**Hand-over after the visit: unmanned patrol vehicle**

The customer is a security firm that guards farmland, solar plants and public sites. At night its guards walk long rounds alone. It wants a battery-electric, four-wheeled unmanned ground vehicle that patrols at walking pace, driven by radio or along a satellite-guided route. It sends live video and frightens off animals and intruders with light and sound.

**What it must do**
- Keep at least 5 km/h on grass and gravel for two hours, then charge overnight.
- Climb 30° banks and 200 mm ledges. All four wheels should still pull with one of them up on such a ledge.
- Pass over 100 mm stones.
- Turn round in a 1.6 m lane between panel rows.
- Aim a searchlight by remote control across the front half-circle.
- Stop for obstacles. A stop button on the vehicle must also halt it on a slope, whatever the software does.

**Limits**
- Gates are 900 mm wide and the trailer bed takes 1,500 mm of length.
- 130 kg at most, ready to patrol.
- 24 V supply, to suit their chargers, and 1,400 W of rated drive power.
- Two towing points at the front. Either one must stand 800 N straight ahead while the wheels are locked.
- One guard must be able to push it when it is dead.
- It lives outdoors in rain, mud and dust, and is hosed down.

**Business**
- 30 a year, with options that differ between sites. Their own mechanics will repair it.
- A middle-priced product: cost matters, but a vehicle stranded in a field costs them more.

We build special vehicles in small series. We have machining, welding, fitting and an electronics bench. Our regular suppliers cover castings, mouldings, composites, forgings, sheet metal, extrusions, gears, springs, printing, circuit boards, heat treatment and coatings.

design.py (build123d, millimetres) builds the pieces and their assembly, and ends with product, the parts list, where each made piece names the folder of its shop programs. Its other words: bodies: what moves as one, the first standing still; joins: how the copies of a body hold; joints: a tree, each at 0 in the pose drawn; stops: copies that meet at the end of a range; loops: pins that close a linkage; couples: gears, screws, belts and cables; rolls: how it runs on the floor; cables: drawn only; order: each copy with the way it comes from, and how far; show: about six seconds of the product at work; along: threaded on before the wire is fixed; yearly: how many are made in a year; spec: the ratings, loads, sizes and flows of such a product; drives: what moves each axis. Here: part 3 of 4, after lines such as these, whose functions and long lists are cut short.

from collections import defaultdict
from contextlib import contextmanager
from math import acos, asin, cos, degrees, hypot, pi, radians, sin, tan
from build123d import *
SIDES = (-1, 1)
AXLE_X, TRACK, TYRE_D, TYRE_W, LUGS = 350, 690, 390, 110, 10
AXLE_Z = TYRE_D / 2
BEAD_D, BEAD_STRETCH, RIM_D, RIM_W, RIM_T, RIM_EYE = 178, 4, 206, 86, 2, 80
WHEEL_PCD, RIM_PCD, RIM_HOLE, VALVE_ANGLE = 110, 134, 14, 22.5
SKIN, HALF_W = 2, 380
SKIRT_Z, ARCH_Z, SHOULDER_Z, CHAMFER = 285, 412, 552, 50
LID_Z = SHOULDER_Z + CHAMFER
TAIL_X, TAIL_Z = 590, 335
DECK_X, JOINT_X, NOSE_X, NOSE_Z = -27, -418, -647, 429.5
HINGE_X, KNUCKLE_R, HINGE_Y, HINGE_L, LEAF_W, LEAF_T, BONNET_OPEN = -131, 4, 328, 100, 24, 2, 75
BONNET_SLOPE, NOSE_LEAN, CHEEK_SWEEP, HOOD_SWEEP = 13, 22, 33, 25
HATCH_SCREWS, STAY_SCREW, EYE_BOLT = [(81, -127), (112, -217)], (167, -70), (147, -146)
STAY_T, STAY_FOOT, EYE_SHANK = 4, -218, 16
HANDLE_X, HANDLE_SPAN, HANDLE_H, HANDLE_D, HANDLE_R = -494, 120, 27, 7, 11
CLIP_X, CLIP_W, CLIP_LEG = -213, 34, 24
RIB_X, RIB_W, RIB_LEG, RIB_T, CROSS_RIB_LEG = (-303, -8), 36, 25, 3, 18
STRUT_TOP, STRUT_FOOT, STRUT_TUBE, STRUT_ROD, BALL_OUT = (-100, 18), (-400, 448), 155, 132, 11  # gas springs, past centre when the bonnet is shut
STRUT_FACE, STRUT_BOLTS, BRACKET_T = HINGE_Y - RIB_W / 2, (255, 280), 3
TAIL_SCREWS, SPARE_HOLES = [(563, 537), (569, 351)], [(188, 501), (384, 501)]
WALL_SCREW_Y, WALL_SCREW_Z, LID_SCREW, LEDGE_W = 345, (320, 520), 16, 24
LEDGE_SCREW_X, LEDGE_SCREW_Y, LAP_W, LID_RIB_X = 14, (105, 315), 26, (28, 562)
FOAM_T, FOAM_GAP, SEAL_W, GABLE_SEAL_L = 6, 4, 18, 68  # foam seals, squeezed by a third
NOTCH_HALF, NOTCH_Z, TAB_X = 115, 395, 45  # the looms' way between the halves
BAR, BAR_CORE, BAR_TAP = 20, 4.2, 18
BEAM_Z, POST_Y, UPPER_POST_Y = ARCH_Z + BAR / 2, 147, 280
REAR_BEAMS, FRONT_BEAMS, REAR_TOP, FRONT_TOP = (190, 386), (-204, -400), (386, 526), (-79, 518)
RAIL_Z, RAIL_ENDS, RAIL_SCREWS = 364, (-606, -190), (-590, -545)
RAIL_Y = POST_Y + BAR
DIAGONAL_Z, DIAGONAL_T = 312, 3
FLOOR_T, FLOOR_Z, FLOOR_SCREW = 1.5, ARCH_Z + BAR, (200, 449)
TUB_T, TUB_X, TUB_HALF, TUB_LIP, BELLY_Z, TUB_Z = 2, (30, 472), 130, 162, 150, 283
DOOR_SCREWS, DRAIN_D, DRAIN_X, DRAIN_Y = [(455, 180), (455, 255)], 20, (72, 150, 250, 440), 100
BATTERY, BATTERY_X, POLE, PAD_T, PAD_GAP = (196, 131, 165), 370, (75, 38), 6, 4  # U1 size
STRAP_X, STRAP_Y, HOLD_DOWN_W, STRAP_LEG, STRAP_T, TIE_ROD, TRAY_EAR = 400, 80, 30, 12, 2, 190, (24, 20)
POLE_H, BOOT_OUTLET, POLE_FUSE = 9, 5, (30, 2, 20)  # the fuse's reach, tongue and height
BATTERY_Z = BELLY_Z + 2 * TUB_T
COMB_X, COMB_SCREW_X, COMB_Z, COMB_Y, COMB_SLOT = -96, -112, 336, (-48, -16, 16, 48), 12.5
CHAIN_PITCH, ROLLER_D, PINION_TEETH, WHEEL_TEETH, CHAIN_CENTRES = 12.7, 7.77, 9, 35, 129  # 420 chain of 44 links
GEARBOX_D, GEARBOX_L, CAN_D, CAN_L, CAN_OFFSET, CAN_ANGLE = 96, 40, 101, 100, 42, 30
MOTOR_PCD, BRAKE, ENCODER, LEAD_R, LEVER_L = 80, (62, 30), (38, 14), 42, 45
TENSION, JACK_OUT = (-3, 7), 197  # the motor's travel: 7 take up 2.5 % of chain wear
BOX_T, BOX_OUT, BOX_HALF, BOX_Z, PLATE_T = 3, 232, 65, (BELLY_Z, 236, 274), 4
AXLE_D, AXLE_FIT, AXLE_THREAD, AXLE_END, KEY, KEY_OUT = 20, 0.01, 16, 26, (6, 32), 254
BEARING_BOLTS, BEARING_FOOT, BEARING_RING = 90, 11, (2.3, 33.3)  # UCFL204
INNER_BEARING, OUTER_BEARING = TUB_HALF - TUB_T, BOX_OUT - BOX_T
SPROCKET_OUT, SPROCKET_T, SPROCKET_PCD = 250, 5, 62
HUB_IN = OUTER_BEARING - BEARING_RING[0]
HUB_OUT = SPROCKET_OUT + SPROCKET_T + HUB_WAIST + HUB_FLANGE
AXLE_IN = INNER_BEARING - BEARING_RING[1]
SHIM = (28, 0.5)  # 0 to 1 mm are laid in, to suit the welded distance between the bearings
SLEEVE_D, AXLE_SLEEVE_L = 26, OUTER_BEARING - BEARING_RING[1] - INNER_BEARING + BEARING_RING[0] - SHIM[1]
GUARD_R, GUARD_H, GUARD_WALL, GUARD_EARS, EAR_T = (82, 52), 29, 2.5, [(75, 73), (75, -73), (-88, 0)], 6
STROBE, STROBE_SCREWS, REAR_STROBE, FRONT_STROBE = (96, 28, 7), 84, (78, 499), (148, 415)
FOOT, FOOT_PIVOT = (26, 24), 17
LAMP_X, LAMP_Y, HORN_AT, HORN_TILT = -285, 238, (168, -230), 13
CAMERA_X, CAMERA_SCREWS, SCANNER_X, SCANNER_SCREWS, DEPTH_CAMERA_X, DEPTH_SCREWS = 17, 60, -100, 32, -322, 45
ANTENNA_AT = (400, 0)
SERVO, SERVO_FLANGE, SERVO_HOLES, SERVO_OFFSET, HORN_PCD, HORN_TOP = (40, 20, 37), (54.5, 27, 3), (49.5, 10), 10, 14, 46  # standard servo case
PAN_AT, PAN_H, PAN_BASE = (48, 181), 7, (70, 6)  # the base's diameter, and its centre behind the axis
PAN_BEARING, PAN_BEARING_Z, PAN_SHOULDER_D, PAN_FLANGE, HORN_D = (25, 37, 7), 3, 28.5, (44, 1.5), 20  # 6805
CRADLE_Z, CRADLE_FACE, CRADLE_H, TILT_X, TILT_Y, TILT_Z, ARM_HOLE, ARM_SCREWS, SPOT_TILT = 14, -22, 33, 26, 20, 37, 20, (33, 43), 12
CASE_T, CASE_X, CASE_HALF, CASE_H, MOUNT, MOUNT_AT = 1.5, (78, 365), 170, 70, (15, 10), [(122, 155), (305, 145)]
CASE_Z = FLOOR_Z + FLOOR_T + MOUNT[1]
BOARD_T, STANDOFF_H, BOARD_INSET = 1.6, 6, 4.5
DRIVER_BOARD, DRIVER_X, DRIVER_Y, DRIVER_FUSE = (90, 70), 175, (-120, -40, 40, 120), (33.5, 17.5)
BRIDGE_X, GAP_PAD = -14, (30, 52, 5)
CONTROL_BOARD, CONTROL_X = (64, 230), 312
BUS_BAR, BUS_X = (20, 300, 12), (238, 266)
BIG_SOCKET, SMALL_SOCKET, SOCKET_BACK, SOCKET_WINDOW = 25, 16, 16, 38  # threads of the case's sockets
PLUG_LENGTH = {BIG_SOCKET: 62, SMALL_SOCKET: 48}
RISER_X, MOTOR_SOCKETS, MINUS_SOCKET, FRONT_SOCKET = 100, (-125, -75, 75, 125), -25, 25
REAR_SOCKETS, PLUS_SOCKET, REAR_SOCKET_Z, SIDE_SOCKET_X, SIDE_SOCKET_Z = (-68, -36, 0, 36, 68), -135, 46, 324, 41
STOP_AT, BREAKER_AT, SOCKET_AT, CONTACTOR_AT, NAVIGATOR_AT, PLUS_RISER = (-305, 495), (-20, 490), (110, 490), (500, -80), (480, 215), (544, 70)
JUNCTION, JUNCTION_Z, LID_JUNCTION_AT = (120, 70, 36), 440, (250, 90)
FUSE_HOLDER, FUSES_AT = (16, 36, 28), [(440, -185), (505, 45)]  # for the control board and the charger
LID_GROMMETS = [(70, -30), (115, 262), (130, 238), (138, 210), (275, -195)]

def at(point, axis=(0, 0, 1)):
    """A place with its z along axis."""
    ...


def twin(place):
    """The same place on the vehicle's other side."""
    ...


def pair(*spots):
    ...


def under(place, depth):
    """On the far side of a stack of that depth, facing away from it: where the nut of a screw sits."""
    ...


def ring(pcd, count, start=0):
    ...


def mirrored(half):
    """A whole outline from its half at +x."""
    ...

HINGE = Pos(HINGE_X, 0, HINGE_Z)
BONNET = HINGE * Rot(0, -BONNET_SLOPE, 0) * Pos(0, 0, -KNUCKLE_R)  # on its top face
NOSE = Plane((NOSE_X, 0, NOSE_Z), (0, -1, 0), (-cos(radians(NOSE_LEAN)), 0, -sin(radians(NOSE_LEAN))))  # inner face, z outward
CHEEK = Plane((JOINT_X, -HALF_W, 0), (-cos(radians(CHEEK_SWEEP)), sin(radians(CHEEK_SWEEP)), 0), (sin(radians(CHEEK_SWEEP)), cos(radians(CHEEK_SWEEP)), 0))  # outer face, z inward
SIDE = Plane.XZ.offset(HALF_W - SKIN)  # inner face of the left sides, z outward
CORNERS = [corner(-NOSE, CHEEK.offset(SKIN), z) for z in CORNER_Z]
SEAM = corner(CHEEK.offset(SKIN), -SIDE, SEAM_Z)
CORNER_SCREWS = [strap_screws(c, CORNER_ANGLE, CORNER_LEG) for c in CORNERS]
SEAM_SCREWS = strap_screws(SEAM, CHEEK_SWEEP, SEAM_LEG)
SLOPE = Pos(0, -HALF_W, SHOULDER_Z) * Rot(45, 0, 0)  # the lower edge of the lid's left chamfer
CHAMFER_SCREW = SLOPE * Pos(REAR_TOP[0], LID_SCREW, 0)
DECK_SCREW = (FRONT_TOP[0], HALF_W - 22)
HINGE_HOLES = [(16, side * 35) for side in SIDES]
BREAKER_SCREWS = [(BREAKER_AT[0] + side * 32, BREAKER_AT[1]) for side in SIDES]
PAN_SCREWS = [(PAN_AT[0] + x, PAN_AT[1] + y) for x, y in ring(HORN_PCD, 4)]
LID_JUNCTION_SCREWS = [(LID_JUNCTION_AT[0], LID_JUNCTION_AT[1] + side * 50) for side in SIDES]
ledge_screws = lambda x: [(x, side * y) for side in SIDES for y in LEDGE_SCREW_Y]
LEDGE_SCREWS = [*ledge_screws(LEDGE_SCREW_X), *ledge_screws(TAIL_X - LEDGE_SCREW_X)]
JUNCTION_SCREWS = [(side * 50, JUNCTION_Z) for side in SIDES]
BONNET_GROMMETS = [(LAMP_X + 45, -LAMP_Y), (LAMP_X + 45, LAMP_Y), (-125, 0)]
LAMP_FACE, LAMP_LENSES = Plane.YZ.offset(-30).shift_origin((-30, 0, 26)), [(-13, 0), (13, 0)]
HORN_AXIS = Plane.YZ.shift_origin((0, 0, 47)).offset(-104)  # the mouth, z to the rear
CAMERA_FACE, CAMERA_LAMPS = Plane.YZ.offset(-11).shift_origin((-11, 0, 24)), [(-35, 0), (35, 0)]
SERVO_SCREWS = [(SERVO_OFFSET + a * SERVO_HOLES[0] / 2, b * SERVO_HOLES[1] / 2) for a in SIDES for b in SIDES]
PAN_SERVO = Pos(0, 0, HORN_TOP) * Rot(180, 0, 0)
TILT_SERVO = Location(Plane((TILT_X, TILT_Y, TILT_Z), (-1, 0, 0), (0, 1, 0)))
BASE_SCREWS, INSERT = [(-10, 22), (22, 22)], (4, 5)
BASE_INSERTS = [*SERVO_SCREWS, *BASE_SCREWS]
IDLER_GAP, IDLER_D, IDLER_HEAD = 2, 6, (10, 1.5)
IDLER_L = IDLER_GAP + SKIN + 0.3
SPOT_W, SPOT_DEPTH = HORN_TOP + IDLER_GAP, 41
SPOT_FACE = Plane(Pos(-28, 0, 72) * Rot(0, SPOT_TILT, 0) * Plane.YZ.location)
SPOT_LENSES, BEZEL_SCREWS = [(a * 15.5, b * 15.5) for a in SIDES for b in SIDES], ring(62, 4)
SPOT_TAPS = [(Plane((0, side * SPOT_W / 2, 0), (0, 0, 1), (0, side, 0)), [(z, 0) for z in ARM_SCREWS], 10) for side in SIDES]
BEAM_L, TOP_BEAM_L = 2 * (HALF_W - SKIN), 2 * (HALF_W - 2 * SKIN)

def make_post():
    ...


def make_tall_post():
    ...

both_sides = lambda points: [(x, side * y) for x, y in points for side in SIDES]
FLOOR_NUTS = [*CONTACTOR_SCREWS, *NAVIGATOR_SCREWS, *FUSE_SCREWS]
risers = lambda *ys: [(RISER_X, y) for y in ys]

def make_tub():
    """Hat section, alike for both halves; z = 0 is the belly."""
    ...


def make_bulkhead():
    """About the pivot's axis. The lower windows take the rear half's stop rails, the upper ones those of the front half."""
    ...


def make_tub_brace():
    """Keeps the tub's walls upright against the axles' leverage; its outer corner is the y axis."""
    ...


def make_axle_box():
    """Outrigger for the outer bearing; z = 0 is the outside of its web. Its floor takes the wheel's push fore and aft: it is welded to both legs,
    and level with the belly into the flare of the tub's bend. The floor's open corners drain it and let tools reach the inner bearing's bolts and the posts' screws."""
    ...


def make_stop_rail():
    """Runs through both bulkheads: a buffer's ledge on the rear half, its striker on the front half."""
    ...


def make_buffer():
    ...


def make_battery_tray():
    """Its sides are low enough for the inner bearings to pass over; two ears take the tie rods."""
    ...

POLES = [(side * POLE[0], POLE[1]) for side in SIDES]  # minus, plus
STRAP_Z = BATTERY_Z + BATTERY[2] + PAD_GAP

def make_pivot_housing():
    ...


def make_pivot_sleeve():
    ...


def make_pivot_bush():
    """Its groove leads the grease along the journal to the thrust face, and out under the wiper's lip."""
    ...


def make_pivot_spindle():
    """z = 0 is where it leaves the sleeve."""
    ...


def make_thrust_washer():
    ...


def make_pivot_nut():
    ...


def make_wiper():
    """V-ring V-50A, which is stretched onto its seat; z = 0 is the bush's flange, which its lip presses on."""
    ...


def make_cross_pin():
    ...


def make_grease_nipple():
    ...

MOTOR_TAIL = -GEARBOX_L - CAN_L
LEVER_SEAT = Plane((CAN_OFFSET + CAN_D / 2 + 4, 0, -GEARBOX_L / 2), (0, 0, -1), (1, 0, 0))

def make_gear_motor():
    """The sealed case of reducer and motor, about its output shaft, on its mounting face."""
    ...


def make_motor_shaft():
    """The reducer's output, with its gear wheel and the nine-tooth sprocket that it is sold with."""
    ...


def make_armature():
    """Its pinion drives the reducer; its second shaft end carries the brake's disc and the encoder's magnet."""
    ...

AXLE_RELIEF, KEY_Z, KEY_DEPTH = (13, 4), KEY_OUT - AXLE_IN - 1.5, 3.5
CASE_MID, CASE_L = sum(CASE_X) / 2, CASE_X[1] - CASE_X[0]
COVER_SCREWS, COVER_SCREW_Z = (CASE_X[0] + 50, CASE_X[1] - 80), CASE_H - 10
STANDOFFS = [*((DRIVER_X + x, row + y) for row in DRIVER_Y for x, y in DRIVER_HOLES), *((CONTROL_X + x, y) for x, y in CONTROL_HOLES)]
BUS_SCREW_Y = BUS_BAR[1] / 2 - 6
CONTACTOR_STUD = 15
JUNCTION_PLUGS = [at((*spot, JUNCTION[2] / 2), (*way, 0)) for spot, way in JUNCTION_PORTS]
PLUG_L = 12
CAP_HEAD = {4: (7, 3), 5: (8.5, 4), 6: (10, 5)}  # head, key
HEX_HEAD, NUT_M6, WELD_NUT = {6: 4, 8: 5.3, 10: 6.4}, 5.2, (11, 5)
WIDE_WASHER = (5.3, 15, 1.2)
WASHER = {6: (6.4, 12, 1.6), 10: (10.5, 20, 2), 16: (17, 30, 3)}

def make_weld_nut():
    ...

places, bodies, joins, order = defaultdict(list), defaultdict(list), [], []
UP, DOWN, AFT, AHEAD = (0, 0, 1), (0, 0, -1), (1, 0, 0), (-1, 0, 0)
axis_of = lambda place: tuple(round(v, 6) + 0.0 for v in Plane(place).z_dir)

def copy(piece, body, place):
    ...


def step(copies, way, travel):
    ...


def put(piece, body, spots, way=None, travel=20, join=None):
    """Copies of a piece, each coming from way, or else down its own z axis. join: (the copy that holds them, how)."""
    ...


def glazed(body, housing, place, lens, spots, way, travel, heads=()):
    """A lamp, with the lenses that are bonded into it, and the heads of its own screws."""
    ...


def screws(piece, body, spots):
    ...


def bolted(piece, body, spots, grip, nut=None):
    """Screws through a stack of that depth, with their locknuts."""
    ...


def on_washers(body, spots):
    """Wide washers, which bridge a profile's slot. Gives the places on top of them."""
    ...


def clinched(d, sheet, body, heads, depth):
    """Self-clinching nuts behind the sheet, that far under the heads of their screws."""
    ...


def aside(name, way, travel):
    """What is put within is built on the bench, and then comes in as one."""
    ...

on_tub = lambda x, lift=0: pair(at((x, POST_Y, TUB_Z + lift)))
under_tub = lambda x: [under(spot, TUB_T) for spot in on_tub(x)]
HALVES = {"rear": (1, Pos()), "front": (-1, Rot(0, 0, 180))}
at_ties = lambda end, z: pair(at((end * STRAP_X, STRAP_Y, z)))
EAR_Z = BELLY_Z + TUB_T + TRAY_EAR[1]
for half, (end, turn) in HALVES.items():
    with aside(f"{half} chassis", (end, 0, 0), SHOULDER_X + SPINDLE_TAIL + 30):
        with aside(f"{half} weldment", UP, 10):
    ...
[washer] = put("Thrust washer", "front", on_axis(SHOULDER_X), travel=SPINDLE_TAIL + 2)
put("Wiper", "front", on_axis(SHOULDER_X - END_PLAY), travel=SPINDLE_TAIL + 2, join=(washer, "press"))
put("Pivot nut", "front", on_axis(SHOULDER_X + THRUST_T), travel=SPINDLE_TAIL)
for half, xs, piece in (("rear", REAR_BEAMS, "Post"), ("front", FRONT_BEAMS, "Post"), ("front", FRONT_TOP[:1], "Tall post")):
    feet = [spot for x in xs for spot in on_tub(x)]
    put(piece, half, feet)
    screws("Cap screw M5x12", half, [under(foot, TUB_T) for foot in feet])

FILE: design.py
# Wheel drives; in a corner's frame z points outward and x to the motor
CORNER_NAMES = {f"{half} {name}": (half, end, side) for half, (end, _) in HALVES.items() for name, side in zip(("left", "right"), SIDES)}
WHEEL_TURN, TREAD_TURN = {"front": 7 * 360 / WHEEL_TEETH, "rear": 2 * 360 / WHEEL_TEETH}, {"front": 10, "rear": 23}
VALVE_TURN = {"front": 90, "rear": 0}
corners, motors = {}, {}
for name, (half, end, side) in CORNER_NAMES.items():
    corners[name] = frame = Location(Plane((end * AXLE_X, 0, AXLE_Z), (-end, 0, 0), (0, side, 0)))
    wheel, outward, inward, upright = f"{name} wheel", (0, side, 0), (0, -side, 0), end * side
    out = lambda distance, turn=0: frame * Pos(0, 0, distance) * Rot(0, 0, turn)
    motors[name] = motor = frame * Pos(CHAIN_CENTRES, 0, BOX_OUT) * Rot(0, 0, upright * CAN_ANGLE)
    jack = lambda x: at((out(JACK_OUT) * Pos(x, 0, 0)).position, (-end, 0, 0))
    with aside(f"{name} jack", (-end, 0, 0), 22):
        put("Bolt M6x30", half, jack(CHAIN_CENTRES - GEARBOX_D / 2 - HEX_HEAD[6]))
        put("Nut M6", half, jack(BOX_HALF), (end, 0, 0), 25)
    put("Nut M6", half, under(jack(BOX_HALF), BOX_T), travel=17)
    with aside(f"{name} motor", outward, 200):
        tail = under(motor * Pos(CAN_OFFSET, 0, 0), -MOTOR_TAIL)
        step([copy("Gear motor", half, motor), copy("Motor shaft", f"{name} pinion", frame * Pos(CHAIN_CENTRES, 0, BOX_OUT)), copy("Armature", f"{name} armature", motor * Pos(CAN_OFFSET, 0, 0)),
              copy("Motor brake", half, tail), copy("Motor encoder", half, tail * Pos(0, 0, BRAKE[1])), copy("Freewheel lever", f"{name} lever", motor * LEVER_SEAT.location)], outward, 0)
        put("Motor plate", half, out(BOX_OUT) if upright > 0 else out(BOX_OUT + PLATE_T) * Rot(180, 0, 0), outward, 35)
        heads = [motor * Pos(x, y, PLATE_T) for x, y in ring(MOTOR_PCD, 4, 45)]
        put("Washer M6", half, heads, travel=3)
        screws("Cap screw M6x16", half, [head * Pos(0, 0, WASHER[6][2]) for head in heads])

    def bearing(face, head, way, travel):
        """A bearing and its nuts. Gives the places of its bolts."""
        step([copy("Flange bearing", half, under(out(face), 0)), copy("Bearing ring", wheel, under(out(face), 0))], way, travel)
        heads = [out(head) * Pos(x, y, 0) for x, y in ring(BEARING_BOLTS, 2)]
        put("Locknut M10", half, [under(spot, head - face + BEARING_FOOT) for spot in heads], way, travel)
        return heads

    screws("Bolt M10x35", half, bearing(OUTER_BEARING, BOX_OUT + PLATE_T, UP, 90))
    turn = WHEEL_TURN[half]
    with aside(f"{name} axle", outward, 200):
        put("Axle", wheel, out(AXLE_IN + 1.5, turn))
        key = out(KEY_OUT, turn) * Pos(AXLE_D / 2 - KEY_DEPTH, 0, 0)
        put("Key", wheel, key, tuple(Plane(key).x_dir), 8)
        with aside(f"{name} hub", outward, 85):
            [hub] = put("Hub", wheel, out(HUB_IN, turn))
            put("Wheel spacer", wheel, [out(HUB_OUT, turn) * Pos(x, y, 0) for x, y in ring(WHEEL_PCD, 4)], travel=5, join=(hub, "press"))
            put("Wheel sprocket", wheel, out(SPROCKET_OUT, turn), inward, 32)
            screws("Cap screw M6x16", wheel, [under(out(SPROCKET_OUT, turn) * Pos(x, y, 0), 0) for x, y in ring(SPROCKET_PCD, 4, 45)])
        put("Washer M16", wheel, out(HUB_OUT), travel=AXLE_END)
        put("Locknut M16", wheel, out(HUB_OUT + WASHER[16][2]), travel=AXLE_END)
    # The axle stands in the outer bearing; sleeve, shim and inner bearing are slid onto it from inside the tub
    put("Axle sleeve", wheel, out(INNER_BEARING - BEARING_RING[0] + SHIM[1]), inward, AXLE_SLEEVE_L + BEARING_RING[1] + AXLE_END)
    put("Shim", wheel, out(INNER_BEARING - BEARING_RING[0]), inward, BEARING_RING[1] + AXLE_END)
    heads = bearing(INNER_BEARING, TUB_HALF, inward, BEARING_RING[1] + AXLE_END)
    order.append({"put": [copy("Bolt M10x30", half, head) for head in heads], "path": [(0, side * 32, 0), (0, side * 50, 110)]})  # in through the axle box's open top
    put("Washer M16", wheel, under(out(AXLE_IN), 0), travel=AXLE_END)
    put("Locknut M16", wheel, under(out(AXLE_IN), WASHER[16][2]), travel=AXLE_END)
    order.append({"put": [copy("Chain", half, out(SPROCKET_OUT + SPROCKET_T / 2))], "in_place": "wound"})
    put("Chain guard", half, out(BOX_OUT + PLATE_T), travel=115)
    screws("Cap screw M4x10", half, [out(BOX_OUT + PLATE_T + EAR_T) * Pos(x, y, 0) for x, y in GUARD_EARS])

# Batteries
for half, (end, turn) in HALVES.items():
    [battery] = put("Battery", half, turn * Pos(BATTERY_X, 0, BATTERY_Z), (end, 0, 0), BATTERY[0] + 10)
    put("Tie rod", half, at_ties(end, EAR_Z - 15 + TIE_ROD), travel=17)
    with aside(f"{half} battery strap", UP, 30):
        [hoop] = put("Battery strap", half, Pos(end * STRAP_X, 0, STRAP_Z) * Rot(0, 0, 90))
        put("Battery pad", half, Pos(end * STRAP_X, 0, STRAP_Z - PAD_T), DOWN, 10, (hoop, "glue"))
    put("Washer M6", half, at_ties(end, STRAP_Z + STRAP_T), travel=25)
    put("Locknut M6", half, at_ties(end, STRAP_Z + STRAP_T + WASHER[6][2]), travel=25)
    minus, plus = (turn * Pos(BATTERY_X + x, y, BATTERY_Z + BATTERY[2] + POLE_H) for x, y in POLES)
    put("Washer M6", half, minus, travel=3)
    [fuse] = put("Pole fuse", half, plus)
    screws("Cap screw M6x10", half, [minus * Pos(0, 0, WASHER[6][2]), plus * Pos(0, 0, POLE_FUSE[1])])
    put("Pole boot", half, minus, join=(battery, "press"))
    put("Fuse cover", half, plus, travel=25, join=(fuse, "press"))
    heads = pair(*(at((end * x, TUB_HALF, z), (0, 1, 0)) for x, z in DOOR_SCREWS))
    with aside(f"{half} door", (end, 0, 0), 35):
        [door] = put("Battery door", half, turn * Pos(TUB_X[1], 0, 0))
        clinched(5, door, half, heads, 2 * TUB_T)
    screws("Cap screw M5x8", half, heads)
with aside("comb", UP, 30):
    [comb] = put("Cable comb", "front", Pos(COMB_SCREW_X, 0, TUB_Z))
    put("Grommet", "front", [at((COMB_X, y, COMB_Z), AFT) for y in COMB_Y], travel=8, join=(comb, "snap"))
bolted("Cap screw M5x12", "front", on_tub(COMB_SCREW_X, SKIN), SKIN + TUB_T)

# Rails, diagonals, beams and the floor
for side in SIDES:
    on_post = lambda x, z, y=POST_Y: at((x, side * (y + BAR / 2), z), (0, side, 0))
    put("Nose rail", "front", Location(Plane((RAIL_ENDS[0], side * RAIL_Y, RAIL_Z), DOWN, AFT)), (0, side, 0))
    head = on_post(FRONT_BEAMS[0], RAIL_Z, RAIL_Y)
    for half, (near, far), far_y, far_screw in (("rear", REAR_BEAMS, POST_Y, "Button screw M5x35"), ("front", FRONT_BEAMS, RAIL_Y, "Cap screw M5x55")):
        put("Diagonal", half, Location(Plane((near, side * (POST_Y - BAR / 2), DIAGONAL_Z), (far - near, 0, RAIL_Z - DIAGONAL_Z), (0, -side, 0))), UP, 120)
        for screw, x, z, y in (("Button screw M5x35", near, DIAGONAL_Z, POST_Y), (far_screw, far, RAIL_Z, far_y)):
            bolted(screw, half, on_washers(half, [on_post(x, z, y)]), WIDE_WASHER[2] + y - POST_Y + BAR + DIAGONAL_T)
    screws("Button screw M5x50", "front", on_washers("front", [head]))
    put("Locknut M5", "front", on_washers("front", [under(head, 2 * BAR)]), travel=12)
across = lambda x, z, length: Location(Plane((x, -length / 2, z), AFT, (0, 1, 0)))
put("Beam", "rear", [across(x, BEAM_Z, BEAM_L) for x in REAR_BEAMS], UP)
put("Beam", "front", [across(x, BEAM_Z, BEAM_L) for x in FRONT_BEAMS], UP)
put("Top beam", "front", across(*FRONT_TOP, TOP_BEAM_L), UP)
screws("Button screw M5x35", "front", on_washers("front", pair(*(at((x, POST_Y, z + BAR / 2)) for x, z in (*((x, BEAM_Z) for x in FRONT_BEAMS), FRONT_TOP)))))
put("Strut bracket", "front", [Pos(STRUT_FOOT[0], side * STRUT_FACE, FLOOR_Z) * Rot(0, 0, 90 - side * 90) for side in SIDES])
heads = pair(*(at((STRUT_FOOT[0], y, FLOOR_Z + BRACKET_T)) for y in STRUT_BOLTS))
screws("Button screw M5x35", "front", heads)
put("Locknut M5", "front", on_washers("front", [under(head, BRACKET_T + BAR) for head in heads]), travel=14)
FLOOR_TOP = FLOOR_Z + FLOOR_T
on_floor = lambda points, lift=0: [at((x, y, FLOOR_TOP + lift)) for x, y in points]
floor_front, floor_rear = pair(at((0, *FLOOR_SCREW), AHEAD)), pair(at((TAIL_X, *FLOOR_SCREW), AFT))
with aside("floor", UP, 30):
    [floor] = put("Floor", "rear", Pos(0, 0, FLOOR_Z))
    clinched(5, floor, "rear", floor_front + floor_rear, SKIN + FLOOR_T)
    clinched(4, floor, "rear", on_floor(FLOOR_NUTS), FLOOR_T)
    put("Grommet", "rear", on_floor([PLUS_RISER]), travel=8, join=(floor, "snap"))
    put("Rubber mount", "rear", on_floor(both_sides(MOUNT_AT)), travel=12)
    put("Locknut M4", "rear", [under(spot, FLOOR_T) for spot in on_floor(both_sides(MOUNT_AT))], travel=10)
screws("Button screw M5x35", "rear", on_floor(both_sides((x, POST_Y) for x in REAR_BEAMS)))
feet = on_floor(both_sides([(REAR_TOP[0], UPPER_POST_Y)]))
put("Upper post", "rear", feet)
screws("Button screw M5x35", "rear", on_washers("rear", [under(foot, FLOOR_T + BAR) for foot in feet]))

# Electrics
in_case = lambda points, lift: [at((x, y, CASE_Z + lift)) for x, y in points]
cover_heads = pair(*(at((x, CASE_HALF + CASE_T, CASE_Z + COVER_SCREW_Z), (0, 1, 0)) for x in COVER_SCREWS))
bus_feet = both_sides((x, BUS_SCREW_Y) for x in BUS_X)
under_case = lambda *ys: [at((x, y, CASE_Z), DOWN) for x, y in risers(*ys)]
behind_case = lambda *ys: [at((CASE_X[1], y, CASE_Z + REAR_SOCKET_Z), AFT) for y in ys]
beside_case = pair(at((SIDE_SOCKET_X, CASE_HALF, CASE_Z + SIDE_SOCKET_Z), (0, 1, 0)))
SOCKETS = {"Motor": (BIG_SOCKET, under_case(*MOTOR_SOCKETS)), "Battery": (BIG_SOCKET, under_case(MINUS_SOCKET) + behind_case(PLUS_SOCKET)),
           "Loom": (SMALL_SOCKET, under_case(FRONT_SOCKET) + behind_case(*REAR_SOCKETS) + beside_case)}
with aside("electronics case", UP, 100):
    [case] = put("Case", "rear", Pos(0, 0, CASE_Z))
    put("Standoff", "rear", in_case(STANDOFFS, 0), DOWN, 12, (case, "press"))
    clinched(4, case, "rear", cover_heads, 2 * CASE_T)
    clinched(4, case, "rear", in_case(bus_feet, CASE_T), CASE_T)
    for kind, (d, spots) in SOCKETS.items():
        put(f"{kind} socket", "rear", spots, travel=SOCKET_BACK + 2)
        put(f"Panel nut M{d}", "rear", [under(spot, CASE_T) for spot in spots], travel=SOCKET_BACK)
    put("Gap pad", "rear", in_case([(DRIVER_X + BRIDGE_X, y) for y in DRIVER_Y], CASE_T), travel=70, join=(case, "glue"))
    put("Driver board", "rear", [Pos(DRIVER_X, y, CASE_Z + STANDOFF_H) for y in DRIVER_Y], travel=70)
    put("Control board", "rear", Pos(CONTROL_X, 0, CASE_Z + STANDOFF_H), travel=70)
    screws("Button screw M3x6", "rear", in_case(STANDOFFS, STANDOFF_H + BOARD_T))
    put("Bus bar", "rear", [Pos(x, 0, CASE_Z + CASE_T) for x in BUS_X], travel=70)
    screws("Cap screw M4x8", "rear", in_case(bus_feet, CASE_T + 4))
put("Locknut M4", "rear", in_case(both_sides(MOUNT_AT), CASE_T), travel=10)
with aside("case cover", UP, 30):
    [cover] = put("Case cover", "rear", Pos(0, 0, CASE_Z + CASE_H + FOAM_GAP))
    put("Case gasket", "rear", Pos(CASE_MID, 0, CASE_Z + CASE_H + FOAM_GAP - FOAM_T), DOWN, 24, (cover, "glue"))
screws("Cap screw M4x6", "rear", cover_heads)
for kind, (_, spots) in SOCKETS.items():
    put(f"{kind} plug", "rear", spots, travel=80)
put("Contactor", "rear", Pos(*CONTACTOR_AT, FLOOR_TOP))
put("Navigator", "rear", Pos(*NAVIGATOR_AT, FLOOR_TOP))
put("Fuse holder", "rear", [Pos(x, y, FLOOR_TOP) for x, y in FUSES_AT])
screws("Cap screw M4x8", "rear", on_floor(FLOOR_NUTS, 3))
put("Beam", "rear", across(*REAR_TOP, BEAM_L), UP)
screws("Button screw M5x35", "rear", on_washers("rear", pair(at((REAR_TOP[0], UPPER_POST_Y, REAR_TOP[1] + BAR / 2)))))

# Rear shell
on_side = lambda points, side: [at((x, side * HALF_W, z), (0, side, 0)) for x, z in points]
on_beam_end = lambda point, side: Location(Plane((point[0], side * (HALF_W - SKIN), point[1]), (side, 0, 0), (0, -side, 0)))
wall_heads = {side: [at((0, side * WALL_SCREW_Y, z), AHEAD) for z in WALL_SCREW_Z] for side in SIDES}
chamfer_heads = dict(zip(SIDES, pair(CHAMFER_SCREW)))
strobes = {"rear": pair(SIDE.location * Pos(*REAR_STROBE, SKIN)), "front": pair(under(CHEEK.location * Pos(*FRONT_STROBE, 0), 0))}
breaker = Pos(TAIL_X - SKIN, *BREAKER_AT) * Plane.YZ.location


def strobe(body, place):
    glazed(body, "Strobe", place, "Strobe lens", [Pos(0, 0, STROBE[2])], axis_of(place), 15)
    bolted("Button screw M3x12", body, [place * Pos(x, y, STROBE[2] - 3) for x, y in ring(STROBE_SCREWS, 2)], STROBE[2] - 3 + SKIN)


def sealed(gable, x, turn):
    """The standoffs in a gable's top ledge, and the foam on all three ledges."""
    sink = SKIN + FOAM_GAP + 0.5
    put("Lid standoff", "rear", [Pos(*spot, LID_Z - 2 * SKIN - FOAM_GAP) for spot in ledge_screws(x)], DOWN, 8, (gable, "press"))
    put("Lid seal", "rear", Pos(x, 0, LID_Z - sink) * Rot(0, 0, turn), join=(gable, "glue"))
    put("Gable seal", "rear", pair(SLOPE * Pos(x, GABLE_SEAL_L / 2 + 1.5, -sink)), join=(gable, "glue"))


with aside("tail", AFT, 60):
    [tail] = put("Tail", "rear", Pos(TAIL_X - SKIN, 0, 0))
    clinched(5, tail, "rear", [head for side in SIDES for head in on_side(TAIL_SCREWS, side)], 2 * SKIN)
    for piece, point, length in (("Stop button", STOP_AT, 50), ("Charge socket", SOCKET_AT, 30)):
        put(piece, "rear", at((TAIL_X, *point), AFT), travel=length)
        put("Panel nut M22", "rear", at((TAIL_X - SKIN, *point), AHEAD), travel=length)
    put("Breaker", "rear", breaker, AHEAD)
    screws("Cap screw M5x8", "rear", [at((TAIL_X, *point), AFT) for point in BREAKER_SCREWS])
    sealed(tail, TAIL_X - LEDGE_SCREW_X, 180)
screws("Cap screw M5x8", "rear", floor_rear)
with aside("front wall", AHEAD, 12):
    [wall] = put("Front wall", "rear", Pos())
    clinched(5, wall, "rear", under_tub(TAB_X), TUB_T + SKIN)
    sealed(wall, LEDGE_SCREW_X, 0)
screws("Cap screw M5x8", "rear", floor_front + under_tub(TAB_X))

for side, hand in zip(SIDES, ("left", "right")):
    with aside(f"rear {hand} side", (0, side, 0), 60):
        [panel] = put(f"Rear side {hand}", "rear", Pos(0, side * (HALF_W - SKIN), 0))
        clinched(5, panel, "rear", [*wall_heads[side], chamfer_heads[side]], 2 * SKIN)
        strobe("rear", strobes["rear"][side > 0])
    screws("Cap screw M5x12", "rear", on_side([*((x, BEAM_Z) for x in REAR_BEAMS), REAR_TOP], side))
    screws("Cap screw M5x8", "rear", on_side(TAIL_SCREWS, side) + wall_heads[side])

# Lid with spotlight, camera, horn and antenna
PAN = Pos(*PAN_AT, LID_Z + PAN_H)
TILT = PAN * TILT_SERVO
SPOT = PAN * Pos(TILT_X, TILT_Y + HORN_TOP - SPOT_W / 2, TILT_Z)
CAMERA, HORN_FOOT = Pos(CAMERA_X, 0, LID_Z), Pos(*HORN_AT, LID_Z)
LID_JUNCTION = Location(Plane((*LID_JUNCTION_AT, LID_Z - SKIN), (0, -1, 0), DOWN))
below_lid = lambda points: [at((x, y, LID_Z - SKIN), DOWN) for x, y in points]
lens_seats = lambda face, centres: [under(face.location * Pos(x, y, 4), 0) for x, y in centres]


def on_foot(body, foot, piece, place, lenses=()):
    """A foot bolted through the skin and the rib behind it, and what is clamped between its ears."""
    put("Lamp foot", body, foot)
    bolted("Button screw M6x16", body, [foot * Pos(0, 0, SKIN)], 3 * SKIN)
    glazed(body, piece, place, f"{piece} lens", lenses, axis_of(foot), 25)
    bolted("Button screw M5x40", body, [foot * Pos(0, -FOOT[0] / 2 - SKIN, FOOT_PIVOT) * Rot(90, 0, 0)], FOOT[0] + 2 * SKIN)


def servo(place, case_body, output_body, way, travel):
    step([copy("Servo", case_body, place), copy("Servo output", output_body, place)], way, travel)


with aside("lid", UP, 60):
    [lid] = put("Lid", "rear", Pos(0, 0, LID_Z - SKIN))
    put("Lid rib", "rear", under(Pos(0, HORN_AT[1], LID_Z), SKIN), join=(lid, "weld"))
    put("Sealing grommet", "rear", [Pos(x, y, LID_Z) for x, y in LID_GROMMETS], travel=8, join=(lid, "snap"))
    with aside("spotlight mount", UP, 20):
        [base] = put("Pan base", "pan", PAN)
        put("Insert M3", "pan", [PAN * Pos(x, y, CRADLE_Z) for x, y in BASE_INSERTS], travel=7, join=(base, "press"))
        outer, inner = step([copy(f"Pan bearing {part}", body, Pos(*PAN_AT, LID_Z + PAN_BEARING_Z)) for part, body in (("outer", "pan"), ("inner", "rear"))], DOWN, 10)
        joins.append([outer, base, "glue"])
        put("Pan foot", "rear", Pos(*PAN_AT, LID_Z), DOWN, 12, (inner, "press"))
        put("Cradle", "pan", PAN)
        screws("Button screw M3x6", "pan", [PAN * Pos(x, y, CRADLE_Z + SKIN) for x, y in BASE_SCREWS])
        servo(TILT, "pan", "tilt", (0, 1, 0), 32)
        bolted("Button screw M3x10", "pan", [TILT * Pos(x, y, sum(SERVO_FLANGE[1:])) for x, y in SERVO_SCREWS], SERVO_FLANGE[2] + SKIN)
        put("Tilt arm", "tilt", TILT * Pos(0, 0, HORN_TOP))
        screws("Button screw M3x5", "tilt", [TILT * Pos(x, y, HORN_TOP + SKIN) for x, y in ring(HORN_PCD, 4)])
        glazed("tilt", "Spotlight", SPOT, "Spotlight lens", lens_seats(SPOT_FACE, SPOT_LENSES), UP, 30, [under(SPOT_FACE.location * Pos(x, y, 1), 0) for x, y in BEZEL_SCREWS])
        put("Tilt arm", "tilt", TILT * Pos(0, 0, -IDLER_GAP - SKIN), (0, -1, 0), 8)
        screws("Button screw M4x10", "tilt", [SPOT * face.location * Pos(x, y, SKIN) for face, holes, _ in SPOT_TAPS for x, y in holes])
        put("Idler bush", "pan", under(TILT, 0), travel=8)
        screws("Button screw M3x10", "pan", [under(TILT, IDLER_L + IDLER_HEAD[1])])
        servo(PAN * PAN_SERVO, "pan", "rear", UP, 22)
        screws("Button screw M3x10", "pan", [under(PAN * PAN_SERVO * Pos(x, y, SERVO_FLANGE[1]), 0) for x, y in SERVO_SCREWS])
    screws("Button screw M3x12", "rear", below_lid(PAN_SCREWS))
    glazed("rear", "Camera", CAMERA, "Camera lamp", lens_seats(CAMERA_FACE, CAMERA_LAMPS), UP, 20)
    screws("Button screw M3x6", "rear", below_lid(both_sides([(CAMERA_X, CAMERA_SCREWS / 2)])))
    HORN = HORN_FOOT * Pos(0, 0, FOOT_PIVOT) * Rot(0, HORN_TILT, 0)
    on_foot("rear", HORN_FOOT, "Horn", HORN)
    put("Antenna", "rear", Pos(*ANTENNA_AT, LID_Z))
    put("Panel nut M12", "rear", below_lid([ANTENNA_AT]))
    put("Junction box", "rear", LID_JUNCTION)
    screws("Button screw M4x8", "rear", [Pos(x, y, LID_Z) for x, y in LID_JUNCTION_SCREWS])
screws("Button screw M4x8", "rear", [Pos(x, y, LID_Z) for x, y in LEDGE_SCREWS])
screws("Cap screw M5x8", "rear", list(chamfer_heads.values()))

# Front shell
FRONT_JUNCTION = Location(Plane((DECK_X - SKIN, 0, JUNCTION_Z), (0, -1, 0), AHEAD))
deck_heads = dict(zip(SIDES, pair(at((DECK_SCREW[0], -DECK_SCREW[1], SHOULDER_Z)))))
for side, hand in zip(SIDES, ("left", "right")):
    with aside(f"{hand} deck bracket", (0, side, 0), 40):
        [bracket] = put("Deck bracket", "front", on_beam_end(FRONT_TOP, side))
        clinched(5, bracket, "front", [deck_heads[side]], 2 * SKIN)
with aside("deck", AFT, 20):
    [deck] = put("Deck", "front", Pos())
    clinched(5, deck, "front", under_tub(-TAB_X), TUB_T + SKIN)
    put("Junction box", "front", FRONT_JUNCTION)
    screws("Button screw M4x8", "front", [at((DECK_X, y, z), AFT) for y, z in JUNCTION_SCREWS])
    put("Scanner", "front", Pos(SCANNER_X, 0, SHOULDER_Z))
    screws("Button screw M3x6", "front", [at((SCANNER_X, side * SCANNER_SCREWS / 2, SHOULDER_Z - SKIN), DOWN) for side in SIDES])
screws("Cap screw M5x8", "front", under_tub(-TAB_X) + list(deck_heads.values()))
on_nose = lambda points, lift=0: [NOSE.location * Pos(x, y, SKIN + lift) for x, y in points]
for side, hand in zip(SIDES, ("left", "right")):
    put("Front side", "front", Pos(0, (side > 0) * (2 * HALF_W - SKIN), 0) * SIDE.location, (0, side, 0))
    screws("Cap screw M5x12", "front", on_side([*((x, BEAM_Z) for x in FRONT_BEAMS), FRONT_TOP], side))
    put(f"Nose stay {hand}", "front", Pos(), (0, side, 0), 60)
    heads = [at((x, side * (RAIL_Y - BAR / 2), RAIL_Z), (0, -side, 0)) for x in RAIL_SCREWS]
    bolted("Button screw M5x35", "front", on_washers("front", heads), WIDE_WASHER[2] + BAR + STAY_T)
with aside("nose", tuple(NOSE.z_dir), 40):
    [nose] = put("Nose plate", "front", NOSE.location)
    clinched(5, nose, "front", on_nose(mirrored(HATCH_SCREWS)), SKIN)
    put("Hatch", "front", NOSE.offset(SKIN).location)
    screws("Cap screw M5x8", "front", on_nose(mirrored(HATCH_SCREWS), SKIN))
screws("Cap screw M5x8", "front", on_nose(mirrored([STAY_SCREW])))
put("Eye bolt", "front", on_nose(mirrored([EYE_BOLT])))
put("Locknut M6", "front", [under(spot, SKIN + STAY_T) for spot in on_nose(mirrored([EYE_BOLT]))], travel=12)
for side, hand in zip(SIDES, ("left", "right")):
    sided = lambda place: place if side < 0 else twin(place)
    for k, (piece, place, heads) in enumerate([*(("Corner strap", c, h) for c, h in zip(CORNERS, CORNER_SCREWS)), ("Seam strap", SEAM, SEAM_SCREWS[::-1])]):
        with aside(f"{hand} strap {k + 1}", axis_of(under(sided(heads[0]), 0)), 10):
            [tie] = put(piece, "front", sided(place))
            clinched(5, tie, "front", [sided(head) for head in heads], 2 * SKIN)
        screws("Cap screw M5x8", "front", [sided(heads[0])])
    with aside(f"{hand} cheek", axis_of(strobes["front"][side > 0]), 30):
        put("Cheek", "front", CHEEK.location if side < 0 else twin(CHEEK.offset(SKIN).location) * Rot(180, 0, 0))
        strobe("front", strobes["front"][side > 0])
    screws("Cap screw M5x8", "front", [sided(head) for head in (SEAM_SCREWS[0], *(heads[1] for heads in CORNER_SCREWS))])

# Bonnet with its hood
DEPTH_CAMERA = Pos(DEPTH_CAMERA_X, 0, SHOULDER_Z - SKIN)
lamps = [BONNET * Pos(LAMP_X, side * LAMP_Y, FOOT_PIVOT) * Rot(0, BONNET_SLOPE, 0) for side in SIDES]
with aside("bonnet", UP, 60):
    with aside("hood", UP, 10):  # TIG stitch welds; rain that enters the hood's windows runs out between them
        [bonnet] = put("Bonnet", "bonnet", BONNET)
        [hood] = put("Hood wall", "bonnet", Pos(), join=(bonnet, "weld"))
        put("Hood roof", "bonnet", Pos(0, 0, SHOULDER_Z - SKIN), join=(hood, "weld"))
        ribs = put("Bonnet rib", "bonnet", [under(BONNET * Pos(0, side * HINGE_Y, 0), SKIN) for side in SIDES], travel=30, join=(bonnet, "weld"))
        [cross_rib] = put("Cross rib", "bonnet", under(BONNET * Pos(LAMP_X, 0, 0), SKIN) * Rot(0, 0, 90), travel=30, join=(bonnet, "weld"))
        joins.extend([cross_rib, rib, "weld"] for rib in ribs)
        put("Bonnet clip", "bonnet", [BONNET * Pos(CLIP_X, side * HALF_W, 0) * Rot(0, 0, 90 + side * 90) for side in SIDES], join=(bonnet, "weld"))
    put("Sealing grommet", "bonnet", [BONNET * Pos(x, y, 0) for x, y in BONNET_GROMMETS], travel=8, join=(bonnet, "snap"))
    put("Depth camera", "bonnet", DEPTH_CAMERA, DOWN, 5)
    screws("Button screw M3x6", "bonnet", [Pos(DEPTH_CAMERA_X, side * DEPTH_SCREWS / 2, SHOULDER_Z) for side in SIDES])
    put("Handle", "bonnet", BONNET * Pos(HANDLE_X, 0, 0))
    screws("Button screw M4x8", "bonnet", [under(BONNET * Pos(HANDLE_X, side * HANDLE_SPAN / 2, 0), SKIN) for side in SIDES])
    for side, lamp in zip(SIDES, lamps):
        on_foot("bonnet", BONNET * Pos(LAMP_X, side * LAMP_Y, 0), "Head lamp", lamp, lens_seats(LAMP_FACE, LAMP_LENSES))
for side in SIDES:
    pin = HINGE * Pos(0, side * HINGE_Y, 0)
    leaf = pin * Rot(0, -BONNET_SLOPE, 0)
    step([copy("Hinge base", "front", pin), copy("Hinge leaf", "bonnet", leaf)], UP, 15)
    for body, place, way in (("front", pin, 1), ("bonnet", leaf, -1)):
        bolted("Button screw M4x10", body, [place * Pos(way * x, y, LEAF_T - KNUCKLE_R) for x, y in HINGE_HOLES], LEAF_T + SKIN)
struts = {}
for side, hand in zip(SIDES, ("left", "right")):
    y, inward = side * (STRUT_FACE - BALL_OUT), (0, -side, 0)
    struts[hand] = low, high = Vector(STRUT_FOOT[0], y, STRUT_FOOT[1]), (BONNET * Pos(STRUT_TOP[0], y, -STRUT_TOP[1])).position
    studs = [at(ball, inward) * Pos(0, 0, -BALL_OUT) for ball in (low, high)]
    ends = [copy(f"Gas spring {part}", f"{hand} gas spring {part}", Location(Plane(a, (0, side, 0), b - a))) for part, a, b in (("rod", low, high), ("tube", high, low))]
    way_out = [(0, -side * 14, 0), (22, 0, 0), (0, 0, -60), (-24, 0, 0), (-36, 0, -70), (0, side * 150, 0)]
    order.append({"put": [*ends, copy("Ball stud", "front", studs[0]), copy("Ball stud", "bonnet", studs[1])], "path": way_out})
    for body, stud, grip, shift in (("front", studs[0], BRACKET_T, 30), ("bonnet", studs[1], RIB_T, -40)):
        order.append({"put": [copy("Locknut M6", body, under(stud, grip))], "path": [(0, side * 10, 0), (shift, 0, -8), (0, 0, -130), (0, side * 100, 0)]})

for name, (half, end, side) in CORNER_NAMES.items():
    wheel, outward, middle = f"{name} wheel", (0, side, 0), corners[name] * Pos(0, 0, TRACK / 2) * Rot(0, 0, WHEEL_TURN[half])
    with aside(f"{name} rim and tyre", outward, 120):
        [tyre] = put("Tyre", wheel, Pos(end * AXLE_X, side * TRACK / 2, AXLE_Z) * Rot(-90, 0, 0) * Rot(0, 0, -TREAD_TURN[half]))
        put("Inner rim", wheel, under(middle, 0), travel=60, join=(tyre, "press"))
        put("Outer rim", wheel, middle * Rot(0, 0, VALVE_TURN[half]), travel=60, join=(tyre, "press"))
        bolted("Bolt M8x16", wheel, [under(middle * Pos(x, y, 0), RIM_T) for x, y in ring(RIM_PCD, 4, 45)], 2 * RIM_T)
    heads = [middle * Pos(x, y, RIM_T) for x, y in ring(WHEEL_PCD, 4)]
    put("Washer M10", wheel, heads, travel=5)
    screws("Bolt M10x90", wheel, [head * Pos(0, 0, WASHER[10][2]) for head in heads])


# ---------------------------------------------------------------- wiring
# 24 V, 100 A: two 12 V 35 Ah batteries in series, a 125 A fuse on each plus pole, 16 mm2 -> 100 A breaker -> contactor -> plus bar; minus straight to the minus bar.
# 24 V, 4 x 18.4 A (43 A peak): bus bars, 6 mm2 -> four driver boards, each with a 30 A fuse -> a 12 mm hybrid cable to each motor, with 2 x 4 mm2 for the armature,
#   2 x 0.5 mm2 for its brake (switched on the driver board) and four cores for its encoder. Each driver has a control lead from the control board.
# 24 V, 9 A: the contactor's live stud -> 20 A in-line fuse -> two cores of the contactor's lead -> 15 A fuse on the control board -> switched outputs for head lamps, strobes, spotlight and horn.
# 24 V, 2 A (SAFE): 4 A fuse on the control board -> stop button -> the contactor's coil and, by the control leads, each driver's gate supply and brake coil. No turning motor can feed this rail:
#   pressed, the button opens contactor and bridges and lets the brakes fall in at any speed, and the controller reads it.
# 12 V, 2 A (control board): navigation unit and driving camera.  6 V, 3 A (control board): pan and tilt servos.
# 5 V, 2 A (control board): laser scanner and depth camera; their data run in the front loom.  5 V, 0.1 A (each driver board, from SAFE): its encoder.
# Under 21 V the controller drops the contactor, switches off lamps and all three converters, and sleeps on its own regulator.
# The charging socket's plus reaches the breaker's battery side through a 20 A in-line fuse, so it charges switched off; its third pin bars driving.
# Every lead to the case ends in a keyed plug, coded to its socket, and is laid in finished. Neither pole touches the frame.

cables = []


def lead(d, finish, *runs):
    """A cable along runs of (body, corner points), with round bends; between two runs it hangs free."""
    through = []
    for body, *corners in runs:
        points = [Vector(p) for p in corners]
        ways = [(b - a).normalized() for a, b in zip(points, points[1:])]
        spots = [(points[0], ways[0])]
        for point, before, after in zip(points[1:], ways, ways[1:]):
            reach = 3.3 * d * tan(radians(before.get_angle(after)) / 2)
            spots += [(point - before * reach, before), (point + after * reach, after)]
        spots.append((points[-1], ways[-1]))
        through += [[body, tuple(point), tuple(way)] for point, way in spots]
    cables.append({"d": d, "finish": finish, "through": through})


def stub(place, *distances):
    """Points along a place's z axis."""
    return [(place * Pos(0, 0, z)).position for z in distances]


RED, SHEATH, ORANGE = "red rubber", "black rubber", "orange plastic"
REAR_Z, SIDE_Z, RISER_TOP = (CASE_Z + z for z in (REAR_SOCKET_Z, SIDE_SOCKET_Z, SOCKET_BACK))
PLUG_Z, BUS_Z, POLE_Z, LOFT_Z = CASE_Z + STANDOFF_H + BOARD_T + 8, CASE_Z + CASE_T + BUS_BAR[2] + 3, BATTERY_Z + BATTERY[2] + POLE_H + BOOT_OUTLET, LID_Z - SKIN - JUNCTION[2] / 2
DRIVER_PLUGS = {"motor": (-37, 0), "brake": (19, 28.5), "supply": (37, 0), "control": (18, -30)}
CONTROL_PLUGS = {**{f"driver {k}": (-24, y) for k, y in enumerate((-80, -45, 45, 95))}, "front": (-24, 72), "minus": (-24, 10), "contactor": (20, -68), "stop": (20, -36),
                 "charge": (20, 0), "lid": (20, 36), "navigator": (20, 68), "left strobe": (12, -104), "right strobe": (12, 104)}
plug = lambda name, z=PLUG_Z: (CONTROL_X + CONTROL_PLUGS[name][0], CONTROL_PLUGS[name][1], z)
into_case = lambda name, reach=22: [(CASE_X[1] + PLUG_LENGTH[SMALL_SOCKET] + x, CONTROL_PLUGS[name][1], REAR_Z) for x in (reach, 0)]
riser = lambda y, low, d=BIG_SOCKET: [(RISER_X, y, low), (RISER_X, y, CASE_Z - PLUG_LENGTH[d])]
SAG_Z = COMB_Z - 24  # the cables hang this low across the roll joint, which gives them slack for the twist

# Batteries, breaker and contactor
minus_pole, plus_pole = BATTERY_X - POLE[0] - CAP_HEAD[6][0] / 2, BATTERY_X + POLE[0]
stud_y, stud_z = POLE[1] - POLE_FUSE[0], BATTERY_Z + BATTERY[2] + POLE_H + POLE_FUSE[2] - 2
lead(8, RED, ("front", (-plus_pole, -stud_y, stud_z), (-BATTERY_X, -stud_y, stud_z), (-200, COMB_Y[2], COMB_Z), (COMB_X + 6, COMB_Y[2], COMB_Z)),
     ("rear", (-10, COMB_Y[2], SAG_Z), (205, COMB_Y[2], SAG_Z), (245, POLE[1], POLE_Z), (minus_pole, POLE[1], POLE_Z)))
lead(8, SHEATH, ("front", (-minus_pole, -POLE[1], POLE_Z), (-255, -POLE[1], POLE_Z), (-200, COMB_Y[1], COMB_Z), (COMB_X + 6, COMB_Y[1], COMB_Z)), ("rear", (-10, MINUS_SOCKET, SAG_Z), *riser(MINUS_SOCKET, SAG_Z)))
lead(8, SHEATH, ("rear", (RISER_X, MINUS_SOCKET, RISER_TOP), (RISER_X, MINUS_SOCKET, PLUG_Z + 36), (BUS_X[0], 0, PLUG_Z + 36), (BUS_X[0], 0, BUS_Z + 2)))
stud_x, live, switched = TAIL_X - SKIN - 44, CONTACTOR_AT[0] + CONTACTOR_STUD, CONTACTOR_AT[0] - CONTACTOR_STUD
lead(8, RED, ("rear", (plus_pole, stud_y, stud_z), (plus_pole + 40, stud_y, stud_z), (*PLUS_RISER, stud_z), (*PLUS_RISER, BREAKER_AT[1]), (stud_x, BREAKER_AT[0] + 17, BREAKER_AT[1])))
lead(8, RED, ("rear", (stud_x, BREAKER_AT[0] - 17, BREAKER_AT[1]), (stud_x, CONTACTOR_AT[1], REAR_Z), (live, CONTACTOR_AT[1], REAR_Z)))
lead(8, RED, ("rear", (switched, CONTACTOR_AT[1], REAR_Z), (switched, PLUS_SOCKET, REAR_Z), (CASE_X[1] + PLUG_LENGTH[BIG_SOCKET], PLUS_SOCKET, REAR_Z)))
lead(8, RED, ("rear", (CASE_X[1] - SOCKET_BACK, PLUS_SOCKET, REAR_Z), (CONTROL_X, PLUS_SOCKET, REAR_Z), (BUS_X[1], -100, REAR_Z), (BUS_X[1], -100, BUS_Z + 2)))

# Drivers, motors, brakes and encoders
for k, (y, socket_y) in enumerate(zip(DRIVER_Y, MOTOR_SOCKETS)):
    on_driver = lambda name, z, aside=0: (DRIVER_X + DRIVER_PLUGS[name][0], y + DRIVER_PLUGS[name][1] + aside, PLUG_Z + z)
    for side, x, finish in zip(SIDES, BUS_X, (SHEATH, RED)):
        lead(4, finish, ("rear", on_driver("supply", 0, side * 3.6), on_driver("supply", 22, side * 3.6), (x, y + side * 10, PLUG_Z + 22), (x, y + side * 10, BUS_Z)))
        lead(4, finish, ("rear", on_driver("motor", 0, side * 3.6), on_driver("motor", 22, side * 3.6), *((RISER_X + 3, socket_y + side * 4, z) for z in (PLUG_Z + 22, RISER_TOP))))
    lead(4, SHEATH, ("rear", on_driver("brake", 0), on_driver("brake", 29), *((RISER_X - 5, socket_y, z) for z in (PLUG_Z + 29, RISER_TOP))))
    lead(4, "grey plastic", ("rear", on_driver("control", 0), on_driver("control", 46), plug(f"driver {k}", PLUG_Z + 46), plug(f"driver {k}")))
for name, (half, end, side) in CORNER_NAMES.items():
    tail = motors[name] * Pos(CAN_OFFSET, 0, MOTOR_TAIL)
    outlet, bend = stub(tail * Pos(LEAD_R, 0, 0), -12, -58)
    y = side * MOTOR_SOCKETS[3 if end > 0 else 2]
    if end > 0:
        lead(12, SHEATH, (half, outlet, bend, (bend.X, bend.Y, COMB_Z), *riser(y, COMB_Z)))
    else:
        lead(12, SHEATH, (half, outlet, bend, (bend.X, side * COMB_Y[3], COMB_Z), (COMB_X + 6, side * COMB_Y[3], COMB_Z)), ("rear", (5, y, SAG_Z), *riser(y, SAG_Z)))
    for way, radius, back in ((1, BRAKE[0] / 2, BRAKE[1] / 2 + 3), (-1, ENCODER[0] / 2, BRAKE[1] + ENCODER[1] / 2)):
        lead(3, SHEATH, (half, *((tail * Pos(0, way * r, -z)).position for r, z in ((radius, back), (LEAD_R + 1, back), (LEAD_R + 1, 0)))))

# Control board to contactor, stop button, charging socket, navigation unit and rear strobes
lead(4, SHEATH, ("rear", (BUS_X[0], 10, BUS_Z), (BUS_X[0], 10, PLUG_Z + 28), plug("minus", PLUG_Z + 28), plug("minus")))
for name in ("contactor", "stop", "charge", "lid", "navigator"):
    lead(5, SHEATH, ("rear", (CASE_X[1] - SOCKET_BACK, CONTROL_PLUGS[name][1], REAR_Z), plug(name, REAR_Z), plug(name)))
coil = lambda side, z: (CONTACTOR_AT[0] - 10, CONTACTOR_AT[1] + side * 18, FLOOR_TOP + 42 + z)
lead(6, SHEATH, ("rear", coil(1, 0), coil(1, 30), *into_case("contactor")))
on_fuse = lambda k, side, distance: (FUSES_AT[k][0], FUSES_AT[k][1] + side * (FUSE_HOLDER[1] / 2 + distance), FLOOR_TOP + 10)
lead(3.5, RED, ("rear", (live, CONTACTOR_AT[1], REAR_Z - 6), (live, on_fuse(0, -1, 20)[1], REAR_Z - 6), on_fuse(0, -1, 20), on_fuse(0, -1, 0)))
lead(3.5, RED, ("rear", on_fuse(0, 1, 0), on_fuse(0, 1, 30), (FUSES_AT[0][0], *coil(-1, 16)[1:]), coil(-1, 16), coil(-1, 0)))
lead(5, SHEATH, ("rear", (TAIL_X - 48, *STOP_AT), (TAIL_X - 75, *STOP_AT), (TAIL_X - 75, -170, REAR_Z + 30), (TAIL_X - 75, CONTROL_PLUGS["stop"][1], REAR_Z + 30), *into_case("stop")))
lead(6, SHEATH, ("rear", (TAIL_X - 28, *SOCKET_AT), (TAIL_X - 100, *SOCKET_AT), (TAIL_X - 100, 0, REAR_Z), *into_case("charge")[1:]))
lead(3.5, RED, ("rear", *((TAIL_X - x, SOCKET_AT[0], SOCKET_AT[1] - 6) for x in (28, 55)), on_fuse(1, 1, 25), on_fuse(1, 1, 0)))
lead(3.5, RED, ("rear", on_fuse(1, -1, 0), on_fuse(1, -1, 20), (stud_x, BREAKER_AT[0] + 15, BREAKER_AT[1] - 4)))
socket = lambda k, z=0: (NAVIGATOR_AT[0] + 35 * k, NAVIGATOR_AT[1], FLOOR_TOP + 52 + z)
lead(5, SHEATH, ("rear", socket(-1), socket(-1, 25), (socket(-1)[0], CONTROL_PLUGS["navigator"][1], REAR_Z), *into_case("navigator")[1:]))
for side, hand, place, inlet in zip(SIDES, ("left", "right"), strobes["rear"], beside_case[::-1]):
    lead(4.5, SHEATH, ("rear", *stub(place, 0, -40), *stub(inlet, PLUG_LENGTH[SMALL_SOCKET] + 25, PLUG_LENGTH[SMALL_SOCKET])))
    lead(4, SHEATH, ("rear", *stub(inlet, -SOCKET_BACK), plug(f"{hand} strobe", SIDE_Z), plug(f"{hand} strobe")))

# Lid: its loom, spotlight, servos, horn, camera and antenna
port = lambda box, k, *distances: stub(box * JUNCTION_PLUGS[k], *(PLUG_L + d for d in distances))
through_lid = lambda k, high: [(*LID_GROMMETS[k], LID_Z + high), (*LID_GROMMETS[k], LOFT_Z)]
start, run = port(LID_JUNCTION, 6, 0, 150)
lead(6, SHEATH, ("rear", start, run, *((run.X, CONTROL_PLUGS["lid"][1], z) for z in (LOFT_Z, REAR_Z)), *into_case("lid")[1:]))


def service_loop(k, d):
    """A loose bight on the lid behind a grommet. The lamp's lead has 215 mm free and needs 180 at the ends of pan and tilt; the servos' have 170 and need 120."""
    (x, y), high, wide = LID_GROMMETS[k], 4.5 * d, 7 * d
    return [*((x + a, y + b, LID_Z + high) for a, b in ((25, -wide), (50, -wide), (50, 0))), *through_lid(k, high)]


lead(4, SHEATH, ("tilt", *stub(SPOT * SPOT_FACE.location, SPOT_DEPTH, SPOT_DEPTH + 8)), ("rear", *service_loop(1, 4), *port(LID_JUNCTION, 0, 40, 0)))
for k, place in ((2, TILT), (3, PAN * PAN_SERVO)):
    exit_ = place * Pos(SERVO_OFFSET + (1 if k == 3 else -1) * SERVO[0] / 2, 0, 5) * Rot(0, 90 if k == 3 else -90, 0)
    lead(2, ORANGE, ("pan", *stub(exit_, 0, 8)), ("rear", *service_loop(k, 2), *port(LID_JUNCTION, k - 1, 40, 0)))
start, run = stub(HORN * HORN_AXIS.location, 166, 184)
lead(4, SHEATH, ("rear", start, run, *through_lid(4, 14), *port(LID_JUNCTION, 5, 40, 0)))
back = CAMERA_X + 6
lead(3.5, SHEATH, ("rear", (back, LID_GROMMETS[0][1], LID_Z + 24), *through_lid(0, 24)[:1], (*LID_GROMMETS[0], LID_Z - 48), (420, LID_GROMMETS[0][1], LID_Z - 48), socket(0, 68), socket(0)))
lead(3, SHEATH, ("rear", (*ANTENNA_AT, LID_Z - 12), (*ANTENNA_AT, LID_Z - 32), socket(1, 84), socket(1)))

# Front half: its loom, strobes, scanner, head lamps and depth camera
lead(6, SHEATH, ("front", *port(FRONT_JUNCTION, 6, 0, 6)), ("rear", (-5, FRONT_SOCKET, COMB_Z + 5), *riser(FRONT_SOCKET, COMB_Z + 5, SMALL_SOCKET)))
lead(6, SHEATH, ("rear", *((RISER_X, FRONT_SOCKET, z) for z in (RISER_TOP, REAR_Z + 6)), plug("front", REAR_Z + 6), plug("front")))
for k, side, place in zip((5, 4), SIDES, strobes["front"]):
    end = port(FRONT_JUNCTION, k, 0)[0]
    lead(4.5, SHEATH, ("front", *stub(place, 0, -45), (-470, side * 215, JUNCTION_Z + 5), (end.X, side * 215, JUNCTION_Z), end))
over_beam = SHOULDER_Z - 13
end = port(FRONT_JUNCTION, 1, 0)[0]
lead(3, SHEATH, ("front", (SCANNER_X - 10, 0, SHOULDER_Z), (SCANNER_X - 10, 0, over_beam), (end.X, end.Y, over_beam), end))
on_bonnet = lambda x, y, z: (BONNET * Pos(x, y, z)).position
camera_back = (DEPTH_CAMERA_X + 12.5, 0, SHOULDER_Z - 11)
for k, (x, y), start in zip((3, 0, 2), BONNET_GROMMETS, [*((lamp * Pos(12, 0, 26)).position for lamp in lamps), Vector(camera_back)]):
    end, high = port(FRONT_JUNCTION, k, 0)[0], (BONNET.inverse() * Pos(start)).position.Z
    lead(3, SHEATH, ("bonnet", start, on_bonnet(x, y, high - 6 if y else 16), on_bonnet(x, y, -16), on_bonnet(-50, end.Y, -16)), ("front", (HINGE_X + 30, end.Y, over_beam), (end.X, end.Y, over_beam), end))


def copies(piece, shape):
    return [place * shape for place in places[piece]]


if __name__ == "__main__":
    assembly = Compound(children=[
        *copies("Tub", make_tub()),  # Tub
        *copies("Pivot housing", make_pivot_housing()),  # Pivot housing
        *copies("Bulkhead", make_bulkhead()),  # Bulkhead
        *copies("Axle box", make_axle_box()),  # Axle box
        *copies("Battery tray", make_battery_tray()),  # Battery tray
        *copies("Weld nut M6", make_weld_nut()),  # Weld nut M6
        *copies("Tub brace", make_tub_brace()),  # Tub brace
        *copies("Stop rail", make_stop_rail()),  # Stop rail
        *copies("Pivot bush", make_pivot_bush()),  # Pivot bush
        *copies("Grease nipple", make_grease_nipple()),  # Grease nipple
        *copies("Buffer", make_buffer()),  # Buffer
        *copies("Pivot sleeve", make_pivot_sleeve()),  # Pivot sleeve
        *copies("Pivot spindle", make_pivot_spindle()),  # Pivot spindle
        *copies("Cross pin", make_cross_pin()),  # Cross pin
        *copies("Wiper", make_wiper()),  # Wiper
        *copies("Thrust washer", make_thrust_washer()),  # Thrust washer
        *copies("Pivot nut", make_pivot_nut()),  # Pivot nut
        *copies("Post", make_post()),  # Post
        *copies("Tall post", make_tall_post()),  # Tall post
        *copies("Gear motor", make_gear_motor()),  # Gear motor
        *copies("Motor shaft", make_motor_shaft()),  # Motor shaft
        *copies("Armature", make_armature()),  # Armature
